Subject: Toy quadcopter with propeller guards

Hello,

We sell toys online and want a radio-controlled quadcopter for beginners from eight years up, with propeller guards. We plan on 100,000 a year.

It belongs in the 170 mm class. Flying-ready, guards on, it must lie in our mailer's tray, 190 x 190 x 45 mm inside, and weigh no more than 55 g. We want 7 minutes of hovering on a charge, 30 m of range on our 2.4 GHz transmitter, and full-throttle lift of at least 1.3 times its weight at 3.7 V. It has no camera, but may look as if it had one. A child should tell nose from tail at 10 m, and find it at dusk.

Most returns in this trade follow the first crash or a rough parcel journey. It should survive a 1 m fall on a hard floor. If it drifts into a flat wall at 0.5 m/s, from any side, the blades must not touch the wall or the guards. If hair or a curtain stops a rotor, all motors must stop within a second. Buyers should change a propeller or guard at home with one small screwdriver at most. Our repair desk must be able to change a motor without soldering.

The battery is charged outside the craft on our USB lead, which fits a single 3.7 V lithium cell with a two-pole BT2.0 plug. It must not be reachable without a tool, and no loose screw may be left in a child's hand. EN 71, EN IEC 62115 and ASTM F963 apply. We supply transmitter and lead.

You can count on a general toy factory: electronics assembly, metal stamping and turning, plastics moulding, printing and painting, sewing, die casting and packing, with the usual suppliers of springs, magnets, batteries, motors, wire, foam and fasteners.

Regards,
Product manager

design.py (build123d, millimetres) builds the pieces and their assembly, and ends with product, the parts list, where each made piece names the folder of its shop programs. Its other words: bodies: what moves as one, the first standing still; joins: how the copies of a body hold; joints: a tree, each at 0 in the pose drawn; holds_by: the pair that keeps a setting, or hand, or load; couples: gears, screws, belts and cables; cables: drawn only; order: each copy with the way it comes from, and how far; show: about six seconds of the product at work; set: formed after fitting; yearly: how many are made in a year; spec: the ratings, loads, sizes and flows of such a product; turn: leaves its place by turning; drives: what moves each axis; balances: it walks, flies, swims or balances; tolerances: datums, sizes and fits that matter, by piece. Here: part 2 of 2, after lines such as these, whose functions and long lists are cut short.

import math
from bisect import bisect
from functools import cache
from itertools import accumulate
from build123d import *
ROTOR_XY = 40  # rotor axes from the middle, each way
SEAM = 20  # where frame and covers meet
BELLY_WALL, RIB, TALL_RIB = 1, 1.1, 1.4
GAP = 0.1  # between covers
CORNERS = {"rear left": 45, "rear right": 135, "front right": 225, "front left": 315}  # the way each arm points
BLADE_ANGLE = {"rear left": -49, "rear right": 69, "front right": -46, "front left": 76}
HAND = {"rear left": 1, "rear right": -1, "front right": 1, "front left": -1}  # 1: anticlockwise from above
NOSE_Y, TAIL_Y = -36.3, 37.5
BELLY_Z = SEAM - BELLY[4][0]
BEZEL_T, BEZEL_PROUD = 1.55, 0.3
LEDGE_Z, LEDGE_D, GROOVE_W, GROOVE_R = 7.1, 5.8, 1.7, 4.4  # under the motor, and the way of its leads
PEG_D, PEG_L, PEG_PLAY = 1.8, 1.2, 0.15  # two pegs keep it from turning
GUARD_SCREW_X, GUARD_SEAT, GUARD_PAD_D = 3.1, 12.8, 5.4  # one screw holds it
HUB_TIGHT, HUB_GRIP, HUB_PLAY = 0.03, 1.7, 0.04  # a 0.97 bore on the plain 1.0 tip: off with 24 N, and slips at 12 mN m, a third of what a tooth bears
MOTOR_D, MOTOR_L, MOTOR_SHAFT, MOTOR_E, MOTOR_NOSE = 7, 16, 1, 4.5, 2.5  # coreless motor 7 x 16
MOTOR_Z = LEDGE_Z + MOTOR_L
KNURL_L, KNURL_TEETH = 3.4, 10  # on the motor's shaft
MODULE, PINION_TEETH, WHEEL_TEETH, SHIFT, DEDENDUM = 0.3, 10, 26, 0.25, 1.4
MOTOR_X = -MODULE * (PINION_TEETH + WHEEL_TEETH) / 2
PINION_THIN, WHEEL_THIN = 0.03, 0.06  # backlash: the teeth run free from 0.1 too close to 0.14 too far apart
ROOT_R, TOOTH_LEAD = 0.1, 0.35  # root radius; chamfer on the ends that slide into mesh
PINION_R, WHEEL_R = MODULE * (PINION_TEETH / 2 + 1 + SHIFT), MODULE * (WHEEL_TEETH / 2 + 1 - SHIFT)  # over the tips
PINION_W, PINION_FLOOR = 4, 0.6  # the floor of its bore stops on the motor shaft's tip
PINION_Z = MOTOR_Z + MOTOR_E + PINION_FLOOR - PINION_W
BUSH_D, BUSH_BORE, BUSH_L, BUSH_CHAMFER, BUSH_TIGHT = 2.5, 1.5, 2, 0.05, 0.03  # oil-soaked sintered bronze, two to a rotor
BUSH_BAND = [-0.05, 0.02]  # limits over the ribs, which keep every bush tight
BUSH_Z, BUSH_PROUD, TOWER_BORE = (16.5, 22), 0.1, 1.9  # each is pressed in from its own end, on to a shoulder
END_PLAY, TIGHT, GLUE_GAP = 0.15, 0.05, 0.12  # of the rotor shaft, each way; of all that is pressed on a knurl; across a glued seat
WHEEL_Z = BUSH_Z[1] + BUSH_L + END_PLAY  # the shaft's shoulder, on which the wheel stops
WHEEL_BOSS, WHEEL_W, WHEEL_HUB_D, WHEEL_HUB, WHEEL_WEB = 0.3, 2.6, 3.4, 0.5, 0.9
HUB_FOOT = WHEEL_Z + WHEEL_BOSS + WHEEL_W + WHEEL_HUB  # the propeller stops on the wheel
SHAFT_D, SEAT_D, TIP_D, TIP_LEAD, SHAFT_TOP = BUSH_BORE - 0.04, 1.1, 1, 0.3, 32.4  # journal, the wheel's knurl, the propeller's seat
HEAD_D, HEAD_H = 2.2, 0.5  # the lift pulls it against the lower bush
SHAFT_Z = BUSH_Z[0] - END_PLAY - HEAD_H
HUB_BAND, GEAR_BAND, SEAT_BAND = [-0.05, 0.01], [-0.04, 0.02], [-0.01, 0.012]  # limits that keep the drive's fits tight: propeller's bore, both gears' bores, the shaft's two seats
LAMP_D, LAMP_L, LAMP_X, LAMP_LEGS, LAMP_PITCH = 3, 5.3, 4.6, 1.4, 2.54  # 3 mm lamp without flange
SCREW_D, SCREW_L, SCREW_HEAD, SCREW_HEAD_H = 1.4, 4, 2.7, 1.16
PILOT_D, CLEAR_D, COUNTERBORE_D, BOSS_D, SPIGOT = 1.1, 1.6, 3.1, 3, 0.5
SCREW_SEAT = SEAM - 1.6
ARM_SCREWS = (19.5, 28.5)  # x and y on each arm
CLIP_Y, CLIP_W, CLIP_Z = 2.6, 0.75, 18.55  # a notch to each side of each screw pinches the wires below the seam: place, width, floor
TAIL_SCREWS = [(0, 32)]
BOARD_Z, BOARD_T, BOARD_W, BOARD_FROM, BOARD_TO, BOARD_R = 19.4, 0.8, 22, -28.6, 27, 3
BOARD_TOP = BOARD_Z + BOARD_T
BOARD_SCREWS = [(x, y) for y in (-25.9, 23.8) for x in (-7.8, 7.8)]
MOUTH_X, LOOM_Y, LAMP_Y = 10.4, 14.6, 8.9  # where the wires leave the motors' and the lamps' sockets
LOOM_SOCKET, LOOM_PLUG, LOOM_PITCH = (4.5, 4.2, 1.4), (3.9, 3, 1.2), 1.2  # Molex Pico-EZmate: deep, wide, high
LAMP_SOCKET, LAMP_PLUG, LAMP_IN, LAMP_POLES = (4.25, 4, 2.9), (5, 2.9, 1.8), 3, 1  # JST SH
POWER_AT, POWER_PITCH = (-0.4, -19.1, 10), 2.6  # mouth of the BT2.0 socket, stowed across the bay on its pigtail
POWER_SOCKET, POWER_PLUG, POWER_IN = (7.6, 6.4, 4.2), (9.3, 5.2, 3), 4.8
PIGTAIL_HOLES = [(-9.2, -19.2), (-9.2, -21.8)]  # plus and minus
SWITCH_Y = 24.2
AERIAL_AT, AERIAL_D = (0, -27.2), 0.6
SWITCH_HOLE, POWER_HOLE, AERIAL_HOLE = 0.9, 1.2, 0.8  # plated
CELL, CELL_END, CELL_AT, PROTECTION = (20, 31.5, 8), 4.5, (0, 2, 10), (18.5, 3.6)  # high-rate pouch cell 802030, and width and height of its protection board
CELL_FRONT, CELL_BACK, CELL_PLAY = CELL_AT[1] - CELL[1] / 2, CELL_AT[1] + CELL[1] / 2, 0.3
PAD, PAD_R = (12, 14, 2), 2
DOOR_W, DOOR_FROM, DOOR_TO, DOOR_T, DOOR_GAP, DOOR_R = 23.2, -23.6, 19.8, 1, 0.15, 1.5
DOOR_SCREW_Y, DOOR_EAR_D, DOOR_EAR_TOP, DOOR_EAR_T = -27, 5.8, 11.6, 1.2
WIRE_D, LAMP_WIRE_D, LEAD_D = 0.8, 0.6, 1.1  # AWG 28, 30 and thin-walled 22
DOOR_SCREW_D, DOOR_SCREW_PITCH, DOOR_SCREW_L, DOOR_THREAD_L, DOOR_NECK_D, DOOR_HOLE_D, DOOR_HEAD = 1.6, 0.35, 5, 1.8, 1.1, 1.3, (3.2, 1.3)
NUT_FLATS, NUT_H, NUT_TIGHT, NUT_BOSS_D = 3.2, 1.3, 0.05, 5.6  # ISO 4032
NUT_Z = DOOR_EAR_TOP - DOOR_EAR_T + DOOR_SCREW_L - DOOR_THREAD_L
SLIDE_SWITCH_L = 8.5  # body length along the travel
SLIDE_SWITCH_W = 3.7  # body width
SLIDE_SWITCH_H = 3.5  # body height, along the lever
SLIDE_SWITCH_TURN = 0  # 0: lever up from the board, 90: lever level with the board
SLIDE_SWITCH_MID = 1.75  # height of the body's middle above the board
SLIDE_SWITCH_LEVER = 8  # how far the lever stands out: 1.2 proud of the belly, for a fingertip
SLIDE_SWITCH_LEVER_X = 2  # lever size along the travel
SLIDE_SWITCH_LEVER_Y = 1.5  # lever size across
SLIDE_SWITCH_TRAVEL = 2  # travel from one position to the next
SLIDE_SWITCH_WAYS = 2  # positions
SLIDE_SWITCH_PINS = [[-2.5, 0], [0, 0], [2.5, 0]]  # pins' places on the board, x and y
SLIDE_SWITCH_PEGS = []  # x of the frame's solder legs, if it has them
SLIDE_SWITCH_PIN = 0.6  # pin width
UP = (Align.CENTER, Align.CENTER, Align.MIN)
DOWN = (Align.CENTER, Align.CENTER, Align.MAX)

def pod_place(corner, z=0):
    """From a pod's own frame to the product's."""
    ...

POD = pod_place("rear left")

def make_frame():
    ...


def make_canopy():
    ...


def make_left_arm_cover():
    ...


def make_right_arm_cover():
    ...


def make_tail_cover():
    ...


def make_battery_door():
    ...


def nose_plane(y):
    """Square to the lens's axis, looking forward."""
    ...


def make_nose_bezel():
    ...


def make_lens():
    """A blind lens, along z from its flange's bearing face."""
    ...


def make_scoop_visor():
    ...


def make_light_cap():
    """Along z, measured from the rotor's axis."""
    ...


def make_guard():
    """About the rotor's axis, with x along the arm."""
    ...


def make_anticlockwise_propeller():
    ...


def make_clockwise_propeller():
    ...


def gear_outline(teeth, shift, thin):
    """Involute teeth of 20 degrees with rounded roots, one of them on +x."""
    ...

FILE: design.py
def make_pinion():
    out = PINION_R + 0.1
    with BuildPart() as pinion:
        extrude(gear_outline(PINION_TEETH, SHIFT, PINION_THIN), PINION_W)
        with BuildSketch(Plane.XZ):
            Polygon((out, PINION_W - TOOTH_LEAD - 0.1), (out, PINION_W), (PINION_R - TOOTH_LEAD, PINION_W), align=None)
        revolve(axis=Axis.Z, mode=Mode.SUBTRACT)
        with Locations(Rot(180, 0, 0)):
            CounterSinkHole((MOTOR_SHAFT - TIGHT) / 2, MOTOR_SHAFT / 2 + 0.15, PINION_W - PINION_FLOOR, 60)
    return pinion.part


def make_gear_wheel():
    """From the underside of its teeth; the boss below them runs on the upper bush."""
    out, hub, rim = WHEEL_R + 0.1, WHEEL_HUB_D / 2 - 0.2, WHEEL_R - 1.55
    with BuildPart() as wheel:
        extrude(gear_outline(WHEEL_TEETH, -SHIFT, WHEEL_THIN), WHEEL_W)
        with BuildSketch(Plane.XZ):  # the teeth's lead-in, and the hollow under the web
            Polygon((WHEEL_R - TOOTH_LEAD, 0), (out, 0), (out, TOOTH_LEAD + 0.1), align=None)
            Polygon((hub - 0.1, 0), (rim + 0.05, 0), (rim, WHEEL_W - WHEEL_WEB), (hub - 0.05, WHEEL_W - WHEEL_WEB), align=None)
        revolve(axis=Axis.Z, mode=Mode.SUBTRACT)
        Cylinder(HEAD_D / 2, WHEEL_BOSS, align=DOWN)
        with Locations((0, 0, WHEEL_W)):
            Cone(WHEEL_HUB_D / 2, WHEEL_HUB_D / 2 - 0.05, WHEEL_HUB, align=UP)
        with Locations(Location((0, 0, -WHEEL_BOSS), (180, 0, 0))):
            CounterSinkHole((SEAT_D - TIGHT) / 2, SEAT_D / 2 + 0.03, HUB_FOOT - WHEEL_Z, 30)
    return wheel.part


def shaft_profile():
    """Radius and height, from the head up."""
    r, seat, tip, head = SHAFT_D / 2, SEAT_D / 2, TIP_D / 2, HEAD_D / 2
    shoulder, step, long = WHEEL_Z - SHAFT_Z, HUB_FOOT - SHAFT_Z, SHAFT_TOP - SHAFT_Z
    return [(0, 0), (head - 0.25, 0), (head, 0.2), (head, HEAD_H), (r, HEAD_H), (r, shoulder), (seat, shoulder), (seat, step - 0.2), (tip, step), (tip, long - TIP_LEAD), (tip - 0.15, long), (0, long)]


def make_rotor_shaft():
    with BuildPart() as shaft:
        with BuildSketch(Plane.XZ):
            Polygon(*shaft_profile(), align=None)
        revolve(axis=Axis.Z)
    return shaft.part


# ---------------------------------------------------------------- board and bought parts
def make_flight_board():
    with BuildPart() as board:
        with BuildSketch():
            with Locations((0, (BOARD_FROM + BOARD_TO) / 2)):
                RectangleRounded(BOARD_W, BOARD_TO - BOARD_FROM, BOARD_R)
            with Locations(*BOARD_SCREWS):
                Circle(CLEAR_D / 2, mode=Mode.SUBTRACT)
            with Locations(*[(x, SWITCH_Y) for x, y in SLIDE_SWITCH_PINS]):
                Circle(SWITCH_HOLE / 2, mode=Mode.SUBTRACT)
            with Locations(*PIGTAIL_HOLES):
                Circle(POWER_HOLE / 2, mode=Mode.SUBTRACT)
            with Locations(AERIAL_AT):
                Circle(AERIAL_HOLE / 2, mode=Mode.SUBTRACT)
        extrude(amount=BOARD_T)
    return board.part


def make_battery_pad():
    with BuildPart() as pad:
        with BuildSketch():
            RectangleRounded(PAD[0], PAD[1], PAD_R)
        extrude(amount=PAD[2])
    return pad.part


def make_bush():
    with BuildPart() as bush:
        Cylinder(BUSH_D / 2, BUSH_L, align=UP)
        Hole(BUSH_BORE / 2)
        chamfer(bush.edges().filter_by(GeomType.CIRCLE), BUSH_CHAMFER)
    return bush.part


def make_motor_can():
    with BuildPart() as can:
        Cylinder(MOTOR_D / 2, MOTOR_L, align=DOWN)
        fillet(can.edges().group_by(Axis.Z)[-1], 0.4)
        with Locations((0, 0, 0.2)):
            Cylinder(MOTOR_NOSE / 2, 0.6)
        with Locations((0, 0, -MOTOR_L)):
            Cylinder(MOTOR_D / 2 - 0.5, 0.8, mode=Mode.SUBTRACT)  # the brush cap lies inside the rim
        with Locations((0, 0, 0.5)):
            Hole(MOTOR_SHAFT / 2 + 0.03, MOTOR_L - 1.5)
    return can.part


def make_motor_shaft():
    with BuildPart() as shaft:
        with Locations((0, 0, MOTOR_E)):
            Cylinder(MOTOR_SHAFT / 2, MOTOR_E + MOTOR_L - 3, align=DOWN)
        chamfer(shaft.edges().group_by(Axis.Z)[-1], 0.1)
        with BuildSketch(Plane.XY.offset(MOTOR_E)), PolarLocations(MOTOR_SHAFT / 2 + 0.03, KNURL_TEETH):
            Rectangle(0.12, 0.12, rotation=45)
        extrude(amount=-KNURL_L, mode=Mode.SUBTRACT)
    return shaft.part


def make_lamp():
    with BuildPart() as lamp:
        Cylinder(LAMP_D / 2, LAMP_L, align=UP)
        fillet(lamp.edges().sort_by(Axis.Z)[-1], LAMP_D / 2 - 0.05)
        with Locations((0, LAMP_PITCH / 2), (0, -LAMP_PITCH / 2)):
            Box(0.4, 0.4, LAMP_LEGS, align=DOWN)
    return lamp.part


def make_cell():
    wide, long, thick = CELL
    with BuildPart() as cell:
        with Locations((0, CELL_END / 2, 0)):
            Box(wide, long - CELL_END, thick, align=UP)
        fillet(cell.edges().filter_by(Axis.Y), 0.3 * thick)
        fillet(cell.faces().sort_by(Axis.Y)[-1].edges(), 0.7)
    return cell.part


def make_cell_protection():
    wide, long, thick = CELL
    with BuildPart() as end:
        with Locations((0, (CELL_END - long) / 2, thick / 2)):
            Box(PROTECTION[0], CELL_END, PROTECTION[1])
        fillet(end.faces().sort_by(Axis.Y)[0].edges(), 0.5)
    return end.part


def socket(size, plug, depth):
    """A side-entry socket on z = 0, its keyed mouth at x = 0 looking to +x."""
    with BuildPart() as housing:
        Box(*size, align=(Align.MAX, Align.CENTER, Align.MIN))
        with Locations((0, 0, size[2] / 2)):
            Box(2 * depth, plug[1] + GAP, plug[2] + GAP, mode=Mode.SUBTRACT)
        with Locations((0, 0, size[2])):
            Box(2 * depth - 2, 1.3, 2, mode=Mode.SUBTRACT)
    return housing.part


def plug(size, socket_size, depth):
    """The plug as it sits in its socket, with key and grip."""
    with BuildPart() as housing:
        with Locations((-depth, 0, socket_size[2] / 2)):
            Box(*size, align=(Align.MIN, Align.CENTER, Align.CENTER))
            with Locations((1.2, 0, size[2] / 2)):
                Box(size[0] - 1.2, 1.1, 1, align=(Align.MIN, Align.CENTER, Align.CENTER))
            with Locations((size[0], 0, 0)):
                Box(0.8, size[1] + 1, size[2], align=(Align.MAX, Align.CENTER, Align.CENTER))
    return housing.part


def make_loom_socket():  # open at the top, where the plug goes in, and toward +x for its wires
    deep, wide, high = LOOM_PLUG
    with BuildPart() as housing:
        Box(*LOOM_SOCKET, align=(Align.MAX, Align.CENTER, Align.MIN))
        with Locations((0, 0, LOOM_SOCKET[2] + 0.15 - high)):
            Box(deep, wide + GAP, high, align=(Align.MAX, Align.CENTER, Align.MIN), mode=Mode.SUBTRACT)
            with Locations((-deep / 2, wide / 2, 0)):
                Box(1.1, 2, high, align=UP, mode=Mode.SUBTRACT)  # key
    return housing.part


def make_loom_plug():
    deep, wide, high = LOOM_PLUG
    with BuildPart() as housing, Locations((0, 0, LOOM_SOCKET[2] + 0.15 - high)):
        Box(deep, wide, high, align=(Align.MAX, Align.CENTER, Align.MIN))
        with Locations((-deep / 2, wide / 2, 0)):
            Box(1, 1, high, align=UP)  # key
    return housing.part


def make_lamp_socket():
    return socket(LAMP_SOCKET, LAMP_PLUG, LAMP_IN)


def make_lamp_plug():
    return plug(LAMP_PLUG, LAMP_SOCKET, LAMP_IN)


def make_battery_socket():
    return socket(POWER_SOCKET, POWER_PLUG, POWER_IN)


def make_battery_plug():
    return plug(POWER_PLUG, POWER_SOCKET, POWER_IN)


def make_slide_switch_body():
    run = SLIDE_SWITCH_TRAVEL * (SLIDE_SWITCH_WAYS - 1)
    with BuildPart() as body:
        with Locations(Location((0, 0, SLIDE_SWITCH_MID), (SLIDE_SWITCH_TURN, 0, 0))):
            Box(SLIDE_SWITCH_L - 0.4, SLIDE_SWITCH_W - 0.4, SLIDE_SWITCH_H)  # base
            with Locations((0, 0, 0.4)):
                Box(SLIDE_SWITCH_L, SLIDE_SWITCH_W, SLIDE_SWITCH_H - 0.8)  # steel frame folded round it
            with Locations((0, 0, SLIDE_SWITCH_H / 2)):
                Box(SLIDE_SWITCH_LEVER_X + run + 0.2, SLIDE_SWITCH_LEVER_Y + 0.2, 2, mode=Mode.SUBTRACT)
        with Locations(*[(x, y, -1.2) for x, y in SLIDE_SWITCH_PINS]):
            Box(SLIDE_SWITCH_PIN, 0.4, 4)
        for x in SLIDE_SWITCH_PEGS:
            with Locations((x, 0, -1)):
                Box(0.3, 1.1, 4)
    return body.part


def make_slide_switch_lever():
    with BuildPart() as lever:  # drawn at the -x end of its travel
        with Locations(Location((-SLIDE_SWITCH_TRAVEL * (SLIDE_SWITCH_WAYS - 1) / 2, 0, SLIDE_SWITCH_MID), (SLIDE_SWITCH_TURN, 0, 0))):
            with Locations((0, 0, SLIDE_SWITCH_H / 2 - 0.95)):
                Box(SLIDE_SWITCH_LEVER_X, SLIDE_SWITCH_LEVER_Y, SLIDE_SWITCH_LEVER + 0.95, align=(Align.CENTER, Align.CENTER, Align.MIN))
    return lever.part


def make_screw():
    r, head = SCREW_D / 2, SCREW_HEAD / 2
    with BuildPart() as screw:
        with BuildSketch(Plane.XZ):
            Polygon((0, -SCREW_L), (0.15, -SCREW_L), (r, 0.8 * SCREW_D - SCREW_L), (r, 0), (head, 0), (head, 0.6), (0.7 * head, SCREW_HEAD_H), (0, SCREW_HEAD_H), align=None)
        revolve(axis=Axis.Z)
        with Locations(*[Location((0, 0, SCREW_HEAD_H), (0, 0, turn)) for turn in (0, 90)]):
            Box(1.5, 0.35, 1.2, mode=Mode.SUBTRACT)
    return screw.part


def make_door_screw():
    r, neck, head, high = DOOR_SCREW_D / 2, DOOR_NECK_D / 2, DOOR_HEAD[0] / 2, DOOR_HEAD[1]
    with BuildPart() as screw:
        with BuildSketch(Plane.XZ):
            Polygon((0, -DOOR_SCREW_L), (r - 0.2, -DOOR_SCREW_L), (r, 0.2 - DOOR_SCREW_L), (r, DOOR_THREAD_L - DOOR_SCREW_L), (neck, DOOR_THREAD_L - DOOR_SCREW_L), (neck, 0),
                    (head, 0), (head, 0.6), (0.65 * head, high), (0, high), align=None)
        revolve(axis=Axis.Z)
        with Locations(*[Location((0, 0, high), (0, 0, turn)) for turn in (0, 90)]):
            Box(1.7, 0.4, 1.4, mode=Mode.SUBTRACT)
    return screw.part


def make_door_nut():
    with BuildPart() as nut:
        with BuildSketch():
            RegularPolygon(NUT_FLATS / 2, 6, major_radius=False)
            Circle(DOOR_SCREW_D / 2, mode=Mode.SUBTRACT)
        extrude(amount=NUT_H)
    return nut.part


# ---------------------------------------------------------------- places and wiring
SIGNS = dict(zip(CORNERS, ((1, 1), (-1, 1), (-1, -1), (1, -1))))
FLIP = Rot(180, 0, 0)
POWER_PLACE = Pos(*POWER_AT) * Rot(0, 0, 180)
SWITCH_PLACE = Pos(0, SWITCH_Y, BOARD_Z) * FLIP
SHELL_SCREWS = [(sx * d, sy * d) for sx, sy in SIGNS.values() for d in ARM_SCREWS] + TAIL_SCREWS


def rotor_place(corner):
    return pod_place(corner) * Rot(0, 0, BLADE_ANGLE[corner] - CORNERS[corner])


def motor_place(corner, z=MOTOR_Z):
    return pod_place(corner, z) * Pos(MOTOR_X, 0, 0)


def light_place(corner, x=0):
    return pod_place(corner, SEAM) * Pos(x, 0, 0) * Rot(0, 90, 0)


def socket_place(corner, y):
    sx, sy = SIGNS[corner]
    return Pos(sx * MOUTH_X, sy * y, BOARD_TOP) * Rot(0, 0, 0 if sx > 0 else 180)


def cable(d, colour, points):
    return {"d": d, "finish": f"{colour} plastic", "through": [["frame", [round(v, 2) for v in at], [round(v, 3) for v in Vector(way).normalized()]] for at, way in points]}


def arm_wire(corner, side, d, colour, in_pod, z, to_plug):
    """One wire from the pod, through the arm's two clips on the given side, to its plug."""
    sx, sy = SIGNS[corner]
    clips = [(((at - ROTOR_XY) * math.sqrt(2) + end, CLIP_Y, z), (-1, 0, 0)) for at in ARM_SCREWS[::-1] for end in (RIB / 2, -RIB / 2)]
    points = [((POD * Pos(x, side * y, h)).position, Vector(u, side * v, w).rotate(Axis.Z, CORNERS["rear left"])) for (x, y, h), (u, v, w) in in_pod + clips]
    return cable(d, colour, [[(sx * x, sy * y, h) for x, y, h in pair] for pair in points + to_plug])


def loom(corner):
    """Two motor wires, which loop under the can and rise in the leg's groove, and two lamp wires, which pass round the motor and lie under them in the clips."""
    rise, apart = MOTOR_X - (MOTOR_D / 2 + GROOVE_R) / 2, GROOVE_W / 4
    lamp_z, motor_z = CLIP_Z + LAMP_WIRE_D / 2 + 0.05, CLIP_Z + LAMP_WIRE_D + WIRE_D / 2 + 0.05
    motor = [((MOTOR_X + 0.9, 1, LEDGE_Z + 0.4), (0, 0, -1)), ((MOTOR_X - 1.5, 0.6, LEDGE_Z - 2.2), (-1, -0.12, 0)), ((rise, apart, LEDGE_Z + 0.2), (0, 0, 1)),
             ((rise, apart, SEAM - 3), (0, 0, 1)), ((rise - 2.6, 0.9, motor_z), (-1, 0.4, 0))]
    lamp = [((LAMP_X - LAMP_LEGS, LAMP_PITCH / 2, SEAM), (-1, 0.6, 0)), ((0, 3.1, SEAM - 0.4), (-1, 0.45, -0.1)), ((MOTOR_X + 1, 4.6, SEAM - 0.7), (-1, 0, 0)),
            ((MOTOR_X - 2.4, 3.2, SEAM - 0.7), (-1, -0.7, 0)), ((MOTOR_X - 4.4, 2.5, SEAM - 0.7), (-1, 0, 0))]
    plus = -math.prod(SIGNS[corner])  # the side of the arm on which the sockets have their plus pins
    colours = ("red", "blue") if HAND[corner] > 0 else ("white", "black")  # plus first: a clockwise and an anticlockwise motor
    wires = []
    for side, colour, lamp_colour in zip((plus, -plus), colours, ("yellow", "grey")):
        to_motor_plug = [((MOUTH_X, LOOM_Y + side * LOOM_PITCH / 2, BOARD_TOP + 0.95), (-1, 0, 0))]
        to_lamp_plug = [((15.6 - 0.9 * side, 14.7 + 2.2 * side, lamp_z), (-0.3, -1, 0.1)),
                        ((MOUTH_X - LAMP_IN + LAMP_PLUG[0], LAMP_Y + side * LAMP_POLES / 2, BOARD_TOP + LAMP_SOCKET[2] / 2), (-1, -0.3, 0))]
        wires += [arm_wire(corner, side, WIRE_D, colour, motor, motor_z, to_motor_plug), arm_wire(corner, side, LAMP_WIRE_D, lamp_colour, lamp, lamp_z, to_lamp_plug)]
    return wires


def turn_back(x, y, way):
    """Half a turn from a stowed connector's end up to the board's underside."""
    low, high = POWER_AT[2] + POWER_SOCKET[2] / 2, BOARD_Z - LEAD_D / 2
    return [((x, y, low), (way, 0, 0)), ((x + way * (high - low) / 2, y, (low + high) / 2), ABOVE), ((x, y, high), (-way, 0, 0))]


def pigtail(colour, pin):
    """From the battery socket once across the bay to the board: the socket comes out of the belly with the cell. pin 1: plus."""
    loop = turn_back(POWER_AT[0] + POWER_SOCKET[0], POWER_AT[1] + pin * POWER_PITCH / 2, 1)
    return cable(LEAD_D, colour, [*loop, ((*PIGTAIL_HOLES[pin < 0], BOARD_Z - LEAD_D / 2), (-1, 0, 0))])


def battery_lead(colour, pin):
    """From the plug back over the stowed socket to the protection board. pin 1: plus."""
    y, end, z = POWER_AT[1] + pin * POWER_PITCH / 2, 4.6 - pin * POWER_PITCH / 2, CELL_AT[2] + (CELL[2] + PROTECTION[1]) / 2 - LEAD_D / 2
    loop = turn_back(POWER_AT[0] + POWER_IN - POWER_PLUG[0], y, -1)
    return cable(LEAD_D, colour, [*loop, ((end + y - CELL_FRONT, y, z + 1.6), (1, 0, -0.5)), ((end, CELL_FRONT, z), (0, 1, -0.2))])


if __name__ == "__main__":
    guard, shaft, bush, wheel, pinion = make_guard(), make_rotor_shaft(), make_bush(), make_gear_wheel(), make_pinion()
    anticlockwise, clockwise = make_anticlockwise_propeller(), make_clockwise_propeller()
    can, motor_shaft, cap, lamp, screw = make_motor_can(), make_motor_shaft(), make_light_cap(), make_lamp(), make_screw()
    loom_socket, loom_plug, lamp_socket, lamp_plug = make_loom_socket(), make_loom_plug(), make_lamp_socket(), make_lamp_plug()
    assembly = Compound(children=[
        Location() * make_frame(),  # Frame-1
        Location() * make_canopy(),  # Canopy-1
        Location() * make_left_arm_cover(),  # Left arm cover-1
        Location() * make_right_arm_cover(),  # Right arm cover-1
        Location() * make_tail_cover(),  # Tail cover-1
        Location() * make_scoop_visor(),  # Scoop visor-1
        Location() * make_nose_bezel(),  # Nose bezel-1
        nose_plane(NOSE_Y - BEZEL_PROUD + BEZEL_T).location * make_lens(),  # Lens-1
        Location() * make_battery_door(),  # Battery door-1
        *[pod_place(corner) * guard for corner in CORNERS],  # Guard
        rotor_place("rear left") * anticlockwise,  # Rear left propeller-1
        rotor_place("rear right") * clockwise,  # Rear right propeller-1
        rotor_place("front right") * anticlockwise,  # Front right propeller-1
        rotor_place("front left") * clockwise,  # Front left propeller-1
        *[pod_place(corner, SHAFT_Z) * shaft for corner in CORNERS],  # Rotor shaft
        *[pod_place(corner, z) * bush for z in BUSH_Z for corner in CORNERS],  # Bush
        *[pod_place(corner, WHEEL_Z + WHEEL_BOSS) * wheel for corner in CORNERS],  # Gear wheel
        *[motor_place(corner, PINION_Z) * Rot(0, 0, 180 / PINION_TEETH) * pinion for corner in CORNERS],  # Pinion
        *[motor_place(corner) * can for corner in CORNERS],  # Motor can
        *[motor_place(corner) * motor_shaft for corner in CORNERS],  # Motor shaft
        *[light_place(corner) * cap for corner in CORNERS],  # Light cap
        *[light_place(corner, LAMP_X) * lamp for corner in CORNERS],  # LED
        Pos(0, 0, BOARD_Z) * make_flight_board(),  # Flight board-1
        *[socket_place(corner, LOOM_Y) * loom_socket for corner in CORNERS],  # Loom socket
        *[socket_place(corner, LOOM_Y) * loom_plug for corner in CORNERS],  # Loom plug
        *[socket_place(corner, LAMP_Y) * lamp_socket for corner in CORNERS],  # Lamp socket
        *[socket_place(corner, LAMP_Y) * lamp_plug for corner in CORNERS],  # Lamp plug
        POWER_PLACE * make_battery_socket(),  # Battery socket-1
        POWER_PLACE * make_battery_plug(),  # Battery plug-1
        SWITCH_PLACE * make_slide_switch_body(),  # Switch body-1
        SWITCH_PLACE * make_slide_switch_lever(),  # Switch lever-1
        Pos(0, CELL_AT[1] + CELL_END / 2, BOARD_Z - PAD[2]) * make_battery_pad(),  # Battery pad-1
        Pos(*CELL_AT) * make_cell(),  # Battery cell-1
        Pos(*CELL_AT) * make_cell_protection(),  # Battery protection-1
        *[Pos(*at, SCREW_SEAT) * FLIP * screw for at in SHELL_SCREWS],  # Shell screw
        *[pod_place(corner, GUARD_SEAT) * Pos(GUARD_SCREW_X, 0, 0) * FLIP * screw for corner in CORNERS],  # Guard screw
        *[Pos(*at, BOARD_TOP) * screw for at in BOARD_SCREWS],  # Board screw
        Pos(0, DOOR_SCREW_Y, DOOR_EAR_TOP - DOOR_EAR_T) * FLIP * make_door_screw(),  # Door screw-1
        Pos(0, DOOR_SCREW_Y, NUT_Z) * make_door_nut(),  # Door nut-1
    ])

BLACK, BLUE, GREEN, WHITE = "#1c1c1e plastic", "#1f4c9e plastic", "#80c812 plastic", "white plastic"
MOTOR = "coreless motor 7 x 16, knurled shaft 1 x 4.5, 3.7 V, 46000 rpm"
BATTERY = "lithium polymer pouch cell 802030, 3.7 V, 350 mAh, 25 C, with 7 A protection board and leads"
SLIDE_SWITCH = "slide switch SPDT, 8.5 x 3.7, 2 mm travel, lever 8"
SCREW = {"bought": f"TAPPING {SCREW_D}x{SCREW_L}"}
RATIO = WHEEL_TEETH / PINION_TEETH
# The motor (1.37 ohm) gives 0.77 mN m an ampere: 0.8 mN m at 1.1 A, 2.1 mN m stalled; the gears pass 90 %
# A rotor hovers at 9,000 rpm and 0.82 mN m. With 0.12 ohm in cell and leads, full throttle is 11,700 rpm, 1.4 mN m and 21 g on a fresh cell,
# and 10,800 rpm and 18 g at 3.7 V: 1.7 and 1.5 times the weight
RATED, PEAK, SPEED = round(0.0008 * RATIO * 0.9, 4), round(0.0021 * RATIO * 0.9, 4), 11700 * 6
NUMBER = {corner: n + 1 for n, corner in enumerate(CORNERS)}
PROPELLER = {corner: f"{corner.capitalize()} propeller-1" for corner in CORNERS}
ABOVE, BELOW = [0, 0, 1], [0, 0, -1]


def copies(piece, count=4):
    return [f"{piece}-{n + 1}" for n in range(count)]


def spin(turns, faster=()):
    """All four rotors at so many turns; those named have run faster, as in steering."""
    return {corner: HAND[corner] * 360 * (turns + (corner in faster) * 2) for corner in CORNERS}


product = {
    "name": "Toy quadcopter with propeller guards",
    "yearly": 100000,
    "pieces": {
        "Frame": {"folder": "frame", "material": "ABS", "finish": BLACK, "set": True},
        "Canopy": {"folder": "canopy", "material": "ABS", "finish": BLUE},
        "Left arm cover": {"folder": "left_arm_cover", "material": "ABS", "finish": GREEN},
        "Right arm cover": {"folder": "right_arm_cover", "material": "ABS", "finish": GREEN},
        "Tail cover": {"folder": "tail_cover", "material": "ABS", "finish": BLACK},
        "Scoop visor": {"folder": "scoop_visor", "material": "ABS", "finish": BLACK},
        "Nose bezel": {"folder": "nose_bezel", "material": "ABS", "finish": BLACK},
        "Lens": {"folder": "lens", "material": "PC", "finish": "#0c0c0e plastic"},
        "Battery door": {"folder": "battery_door", "material": "ABS", "finish": BLACK},
        "Guard": {"folder": "guard", "material": "PP", "finish": BLACK},
        "Rear left propeller": {"folder": "anticlockwise_propeller", "material": "PP", "finish": "#2a2a2c plastic"},
        "Rear right propeller": {"folder": "clockwise_propeller", "material": "PP", "finish": "#2a2a2c plastic"},
        "Front right propeller": {"folder": "anticlockwise_propeller", "material": "PP", "finish": WHITE},
        "Front left propeller": {"folder": "clockwise_propeller", "material": "PP", "finish": WHITE},
        "Rotor shaft": {"folder": "rotor_shaft", "material": "stainless steel 304", "finish": "stainless steel"},
        "Gear wheel": {"folder": "gear_wheel", "material": "acetal (POM)", "finish": BLACK},
        "Pinion": {"folder": "pinion", "material": "PA6", "finish": WHITE},
        "Light cap": {"folder": "light_cap", "material": "PC", "finish": "clear"},
        "Flight board": {"folder": "flight_board", "material": "FR4", "finish": "green"},
        "Battery pad": {"folder": "battery_pad", "material": "foam", "finish": "dark grey foam"},
        "Motor can": {"bought": MOTOR, "material": "steel, nickel plated", "finish": "nickel", "grams": 2.5},
        "Motor shaft": {"bought": MOTOR, "material": "stainless steel", "finish": "steel", "grams": 0.15},
        "LED": {"bought": "blue LED, 3 mm without flange, 2.8 V 20 mA, legs cropped", "material": "epoxy", "finish": "#9aa8f0 plastic", "grams": 0.06},
        "Bush": {"bought": "sintered bronze bush 1.5 x 2.5 x 2", "material": "sintered bronze SINT-A50, oil-soaked", "finish": "bronze, brass-coloured", "grams": 0.04},
        "Loom socket": {"bought": "Molex Pico-EZmate socket 78171-0002, 2 poles, 3 A", "material": "LCP", "finish": "black plastic", "grams": 0.04},
        "Loom plug": {"bought": "Molex Pico-EZmate plug 78172-0002, 2 poles, crimped on AWG 28, 3 A", "material": "LCP", "finish": "black plastic", "grams": 0.03},
        "Lamp socket": {"bought": "JST SH socket SM02B-SRSS, 2 poles, side entry, 1 A", "material": "PA6", "finish": "#efe8d4 plastic", "grams": 0.06},
        "Lamp plug": {"bought": "JST SH plug SHR-02V-S, 2 poles, crimped, 1 A", "material": "PA6", "finish": WHITE, "grams": 0.03},
        "Battery socket": {"bought": "BT2.0 battery socket, 2 poles, on a 30 mm pigtail, 9 A", "material": "PA6", "finish": "#efe8d4 plastic", "grams": 0.17},
        "Battery plug": {"bought": "BT2.0 battery plug, 2 poles, soldered, 9 A", "material": "PA6", "finish": WHITE, "grams": 0.1},
        "Switch body": {"bought": SLIDE_SWITCH, "material": "zinc steel", "finish": "zinc steel", "grams": 0.24},
        "Switch lever": {"bought": SLIDE_SWITCH, "material": "pom", "finish": "black plastic", "grams": 0.04},
        "Battery cell": {"bought": BATTERY, "material": "foil pouch, lithium polymer", "finish": "silver foil", "grams": 8.5},
        "Battery protection": {"bought": BATTERY, "material": "circuit board under polyimide tape", "finish": "yellow tape", "grams": 0.5},
        "Shell screw": SCREW, "Guard screw": SCREW, "Board screw": SCREW,
        "Door screw": {"bought": "captive pan head screw M1.6 x 5, cross recess, necked to 1.1", "material": "steel", "finish": "zinc steel", "grams": 0.11,
                       "threads": [{"male": True, "d": DOOR_SCREW_D, "pitch": DOOR_SCREW_PITCH, "from": [0, 0, DOOR_THREAD_L - DOOR_SCREW_L], "to": [0, 0, -DOOR_SCREW_L]}]},
        "Door nut": {"bought": f"ISO4032 M{DOOR_SCREW_D}"},
    },
    "bodies": {
        "frame": ["Frame-1"],
        **{f"{corner} rotor": [PROPELLER[corner], f"Rotor shaft-{n}", f"Gear wheel-{n}"] for corner, n in NUMBER.items()},
        **{f"{corner} armature": [f"Motor shaft-{n}", f"Pinion-{n}"] for corner, n in NUMBER.items()},
        "switch lever": ["Switch lever-1"],
    },
    "joins": [
        *[join for corner, n in NUMBER.items() for join in (
            [f"Bush-{n}", "Frame-1", "press"], [f"Bush-{n + 4}", "Frame-1", "press"], [f"Motor can-{n}", "Frame-1", "press"],
            [f"Pinion-{n}", f"Motor shaft-{n}", "press"], [f"Gear wheel-{n}", f"Rotor shaft-{n}", "press"], [PROPELLER[corner], f"Rotor shaft-{n}", "press"],
            [f"LED-{n}", f"Light cap-{n}", "glue"], [f"Loom socket-{n}", "Flight board-1", "solder"], [f"Lamp socket-{n}", "Flight board-1", "solder"],
            [f"Loom plug-{n}", f"Loom socket-{n}", "press"], [f"Lamp plug-{n}", f"Lamp socket-{n}", "press"])],  # held by their contacts and a friction lock, and pulled by hand
        ["Lens-1", "Nose bezel-1", "glue"], ["Scoop visor-1", "Canopy-1", "glue"],
        ["Door nut-1", "Frame-1", "stake"], ["Switch body-1", "Flight board-1", "solder"],
        ["Battery pad-1", "Flight board-1", "glue"],  # self-adhesive, and squeezed by 30 %
        ["Battery protection-1", "Battery cell-1", "glue"],  # welded to the cell's tabs and taped over, as sold
        ["Battery plug-1", "Battery socket-1", "press"],  # held by its sprung contacts, and pulled by hand
    ],
    "joints": [
        *[{"name": corner, "type": "hinge", "on": "frame", "moves": f"{corner} rotor", "at": list(pod_place(corner, (sum(BUSH_Z) + BUSH_L) / 2).position), "axis": ABOVE} for corner in CORNERS],
        *[{"name": f"{corner} motor", "type": "hinge", "on": "frame", "moves": f"{corner} armature", "at": list(motor_place(corner).position), "axis": ABOVE} for corner in CORNERS],
        {"name": "power", "type": "slide", "on": "frame", "moves": "switch lever", "at": [0, SWITCH_Y, BOARD_Z - SLIDE_SWITCH_MID], "axis": [1, 0, 0], "range": [0, SLIDE_SWITCH_TRAVEL], "holds_by": ["Switch lever-1", "Switch body-1"]},  # off as drawn
    ],
    "couples": [{"follows": f"{corner} motor", "drive": corner, "ratio": -RATIO, "between": [f"Pinion-{n}", f"Gear wheel-{n}"]} for corner, n in NUMBER.items()],
    "drives": [{"joint": corner, "by": [f"Motor can-{n}", f"Motor shaft-{n}"], "rated": RATED, "peak": PEAK, "speed": SPEED, "brake": False} for corner, n in NUMBER.items()],
    "balances": True,

    "tolerances": {
        "Frame": {"features": [{"at": list(pod_place(corner, z + BUSH_L / 2).position), "d": BUSH_D - BUSH_TIGHT, "size": BUSH_BAND} for z in BUSH_Z for corner in CORNERS]},
        **{f"{corner.capitalize()} propeller": {"features": [{"at": [0, 0, SHAFT_TOP - TIP_LEAD - HUB_GRIP / 2], "d": TIP_D - HUB_TIGHT, "size": HUB_BAND}]} for corner in CORNERS},
        "Gear wheel": {"features": [{"at": [0, 0, WHEEL_W / 2], "d": SEAT_D - TIGHT, "size": GEAR_BAND}]},
        "Pinion": {"features": [{"at": [0, 0, PINION_W / 2], "d": MOTOR_SHAFT - TIGHT, "size": GEAR_BAND}]},
        "Rotor shaft": {"features": [{"at": [seat / 2, 0, sum(span) / 2 - SHAFT_Z], "size": SEAT_BAND} for seat, span in ((SEAT_D, (WHEEL_Z, HUB_FOOT)), (TIP_D, (HUB_FOOT, SHAFT_TOP)))]},
    },
    # Rails, all on the flight board
    #   VBAT  3.7 V from the cell, whose protection cuts off at 7 A, by its two leads, the plug, the pigtail and J5: 2 A hovering, 3.4 A at full throttle
    #   VSW   VBAT behind the slide switch SW1, 30 mA
    #   +3V0  from VSW by the regulator U4, 30 mA: controller U1, gyro and accelerometer U2 (I2C), receiver U3 (SPI) with its wire aerial
    # Each motor (0.5 A hovering, 0.85 at full throttle, 2.7 stalled): from VBAT by its own pair of wires and 3 A plug, J1 to J4, to the MOSFET Q1 to Q4 (5.7 A),
    #   with a freewheel diode and a shunt that U1 reads. U1 stops all four when one draws over 1.5 A for 0.3 s (less at part throttle), and holds their sum to 5 A (unchecked it is 8.2 A at most); 0.3 s at that sum stops them too.
    #   There are no brakes, encoders or fans.
    # Each lamp (12 mA): from VBAT through its resistor by its own pair and plug, J7 to J10, all four switched by Q5.
    # Stop: SW1 takes the controller's supply away, and the gates' pull-downs hold all five MOSFETs off.
    "cables": [
        *[wire for corner in CORNERS for wire in loom(corner)],
        battery_lead("red", 1), battery_lead("black", -1), pigtail("red", 1), pigtail("black", -1),
        cable(AERIAL_D, "white", [((*AERIAL_AT, BOARD_TOP), ABOVE), ((0, -21, 27.5), (0, 1, 0.2)), ((3, -10, 28.5), (0.3, 1, 0)), ((4, 0, 28.5), (0, 1, 0))]),  # quarter-wave aerial, 31 long: its end is free
    ],
    "order": [
        {"put": ["Frame-1"]},
        {"put": copies("Bush", 8)[:4], "from": BELOW, "travel": 20},
        {"put": copies("Bush", 8)[4:], "from": ABOVE, "travel": 6},
        {"put": ["Door nut-1"], "from": ABOVE, "travel": 10},  # a hot tip, piloted in the nut, then closes the boss's rim over it
        *[step for n in NUMBER.values() for step in (
            {"group": f"motor {n}", "steps": [{"put": [f"Motor can-{n}", f"Motor shaft-{n}"]}, {"put": [f"Pinion-{n}"], "from": ABOVE, "travel": 6}]},
            {"put": [f"@motor {n}"], "from": ABOVE, "travel": 30})],
        {"group": "board", "steps": [
            {"put": ["Flight board-1"]},
            {"put": copies("Loom socket") + copies("Lamp socket"), "from": ABOVE, "travel": 5},
            {"put": ["Switch body-1", "Switch lever-1"], "from": BELOW, "travel": 5},
            {"put": ["Battery pad-1"], "from": BELOW, "travel": 5}]},
        {"put": ["@board"], "from": ABOVE, "travel": 15},
        {"put": copies("Board screw"), "from": ABOVE, "travel": 8},
        *[step for corner, n in NUMBER.items() for step in (
            {"group": f"light {n}", "steps": [{"put": [f"Light cap-{n}"]}, {"put": [f"LED-{n}"], "from": [-SIGNS[corner][0], -SIGNS[corner][1], 0], "travel": 8}]},
            {"put": [f"@light {n}"], "from": ABOVE, "travel": 20},
            {"put": [f"Lamp plug-{n}"], "path": [[SIGNS[corner][0] * (LAMP_IN + 0.4), 0, 0], [0, 0, 15]]},
            {"put": [f"Loom plug-{n}"], "from": ABOVE, "travel": 10},
            {"put": [f"Rotor shaft-{n}"], "from": BELOW, "travel": 32},  # on the anvil that backs its head while the wheel is pressed
            {"put": [f"Gear wheel-{n}"], "from": ABOVE, "travel": 12})],
        {"group": "nose", "steps": [{"put": ["Nose bezel-1"]}, {"put": ["Lens-1"], "from": [0, 1, 0], "travel": 6}]},
        {"put": ["@nose"], "from": ABOVE, "travel": 15},
        {"put": ["Left arm cover-1", "Right arm cover-1"], "from": ABOVE, "travel": 20},
        {"group": "canopy", "steps": [{"put": ["Canopy-1"]}, {"put": ["Scoop visor-1"], "from": BELOW, "travel": 20}]},
        {"put": ["@canopy"], "from": ABOVE, "travel": 20},
        {"put": ["Tail cover-1"], "from": ABOVE, "travel": 20},
        {"put": copies("Shell screw", len(SHELL_SCREWS)), "from": BELOW, "travel": 25},
        {"put": list(PROPELLER.values()), "from": ABOVE, "travel": 12},
        {"put": copies("Guard"), "path": [[0, 0, -PEG_L - 1], [0, 0, -30]]},
        {"put": copies("Guard screw"), "from": BELOW, "travel": 20},
        {"group": "power", "steps": [{"put": ["Battery socket-1"]}, {"put": ["Battery plug-1"], "from": [-1, 0, 0], "travel": 8}]},  # plugged outside the belly
        {"put": ["@power"], "from": BELOW, "travel": 15},
        {"put": ["Battery cell-1", "Battery protection-1"], "from": BELOW, "travel": 12},
        {"put": ["Battery door-1"], "turn": {"at": [0, DOOR_TO, BELLY_Z], "axis": [1, 0, 0], "angle": 30}, "path": [[0, -3.1, -1.8], [0, 0, -12]]},
        {"put": ["Door screw-1"], "from": BELOW, "travel": 10},  # forms its thread through the door's ear, then takes the nut
    ],
    "show": [
        {"move": {"power": SLIDE_SWITCH_TRAVEL}, "seconds": 0.5},
        {"light": True, "seconds": 0.5},
        {"move": spin(1), "seconds": 1},
        {"move": spin(6), "seconds": 2, "steady": True},
        {"move": spin(11, ("rear left", "rear right")), "seconds": 2, "steady": True},
    ],
    "spec": {"size": [170, 170, None], "grams": 42, "volts": 3.7, "watts": 7.3, "run_hours": 0.12},
}
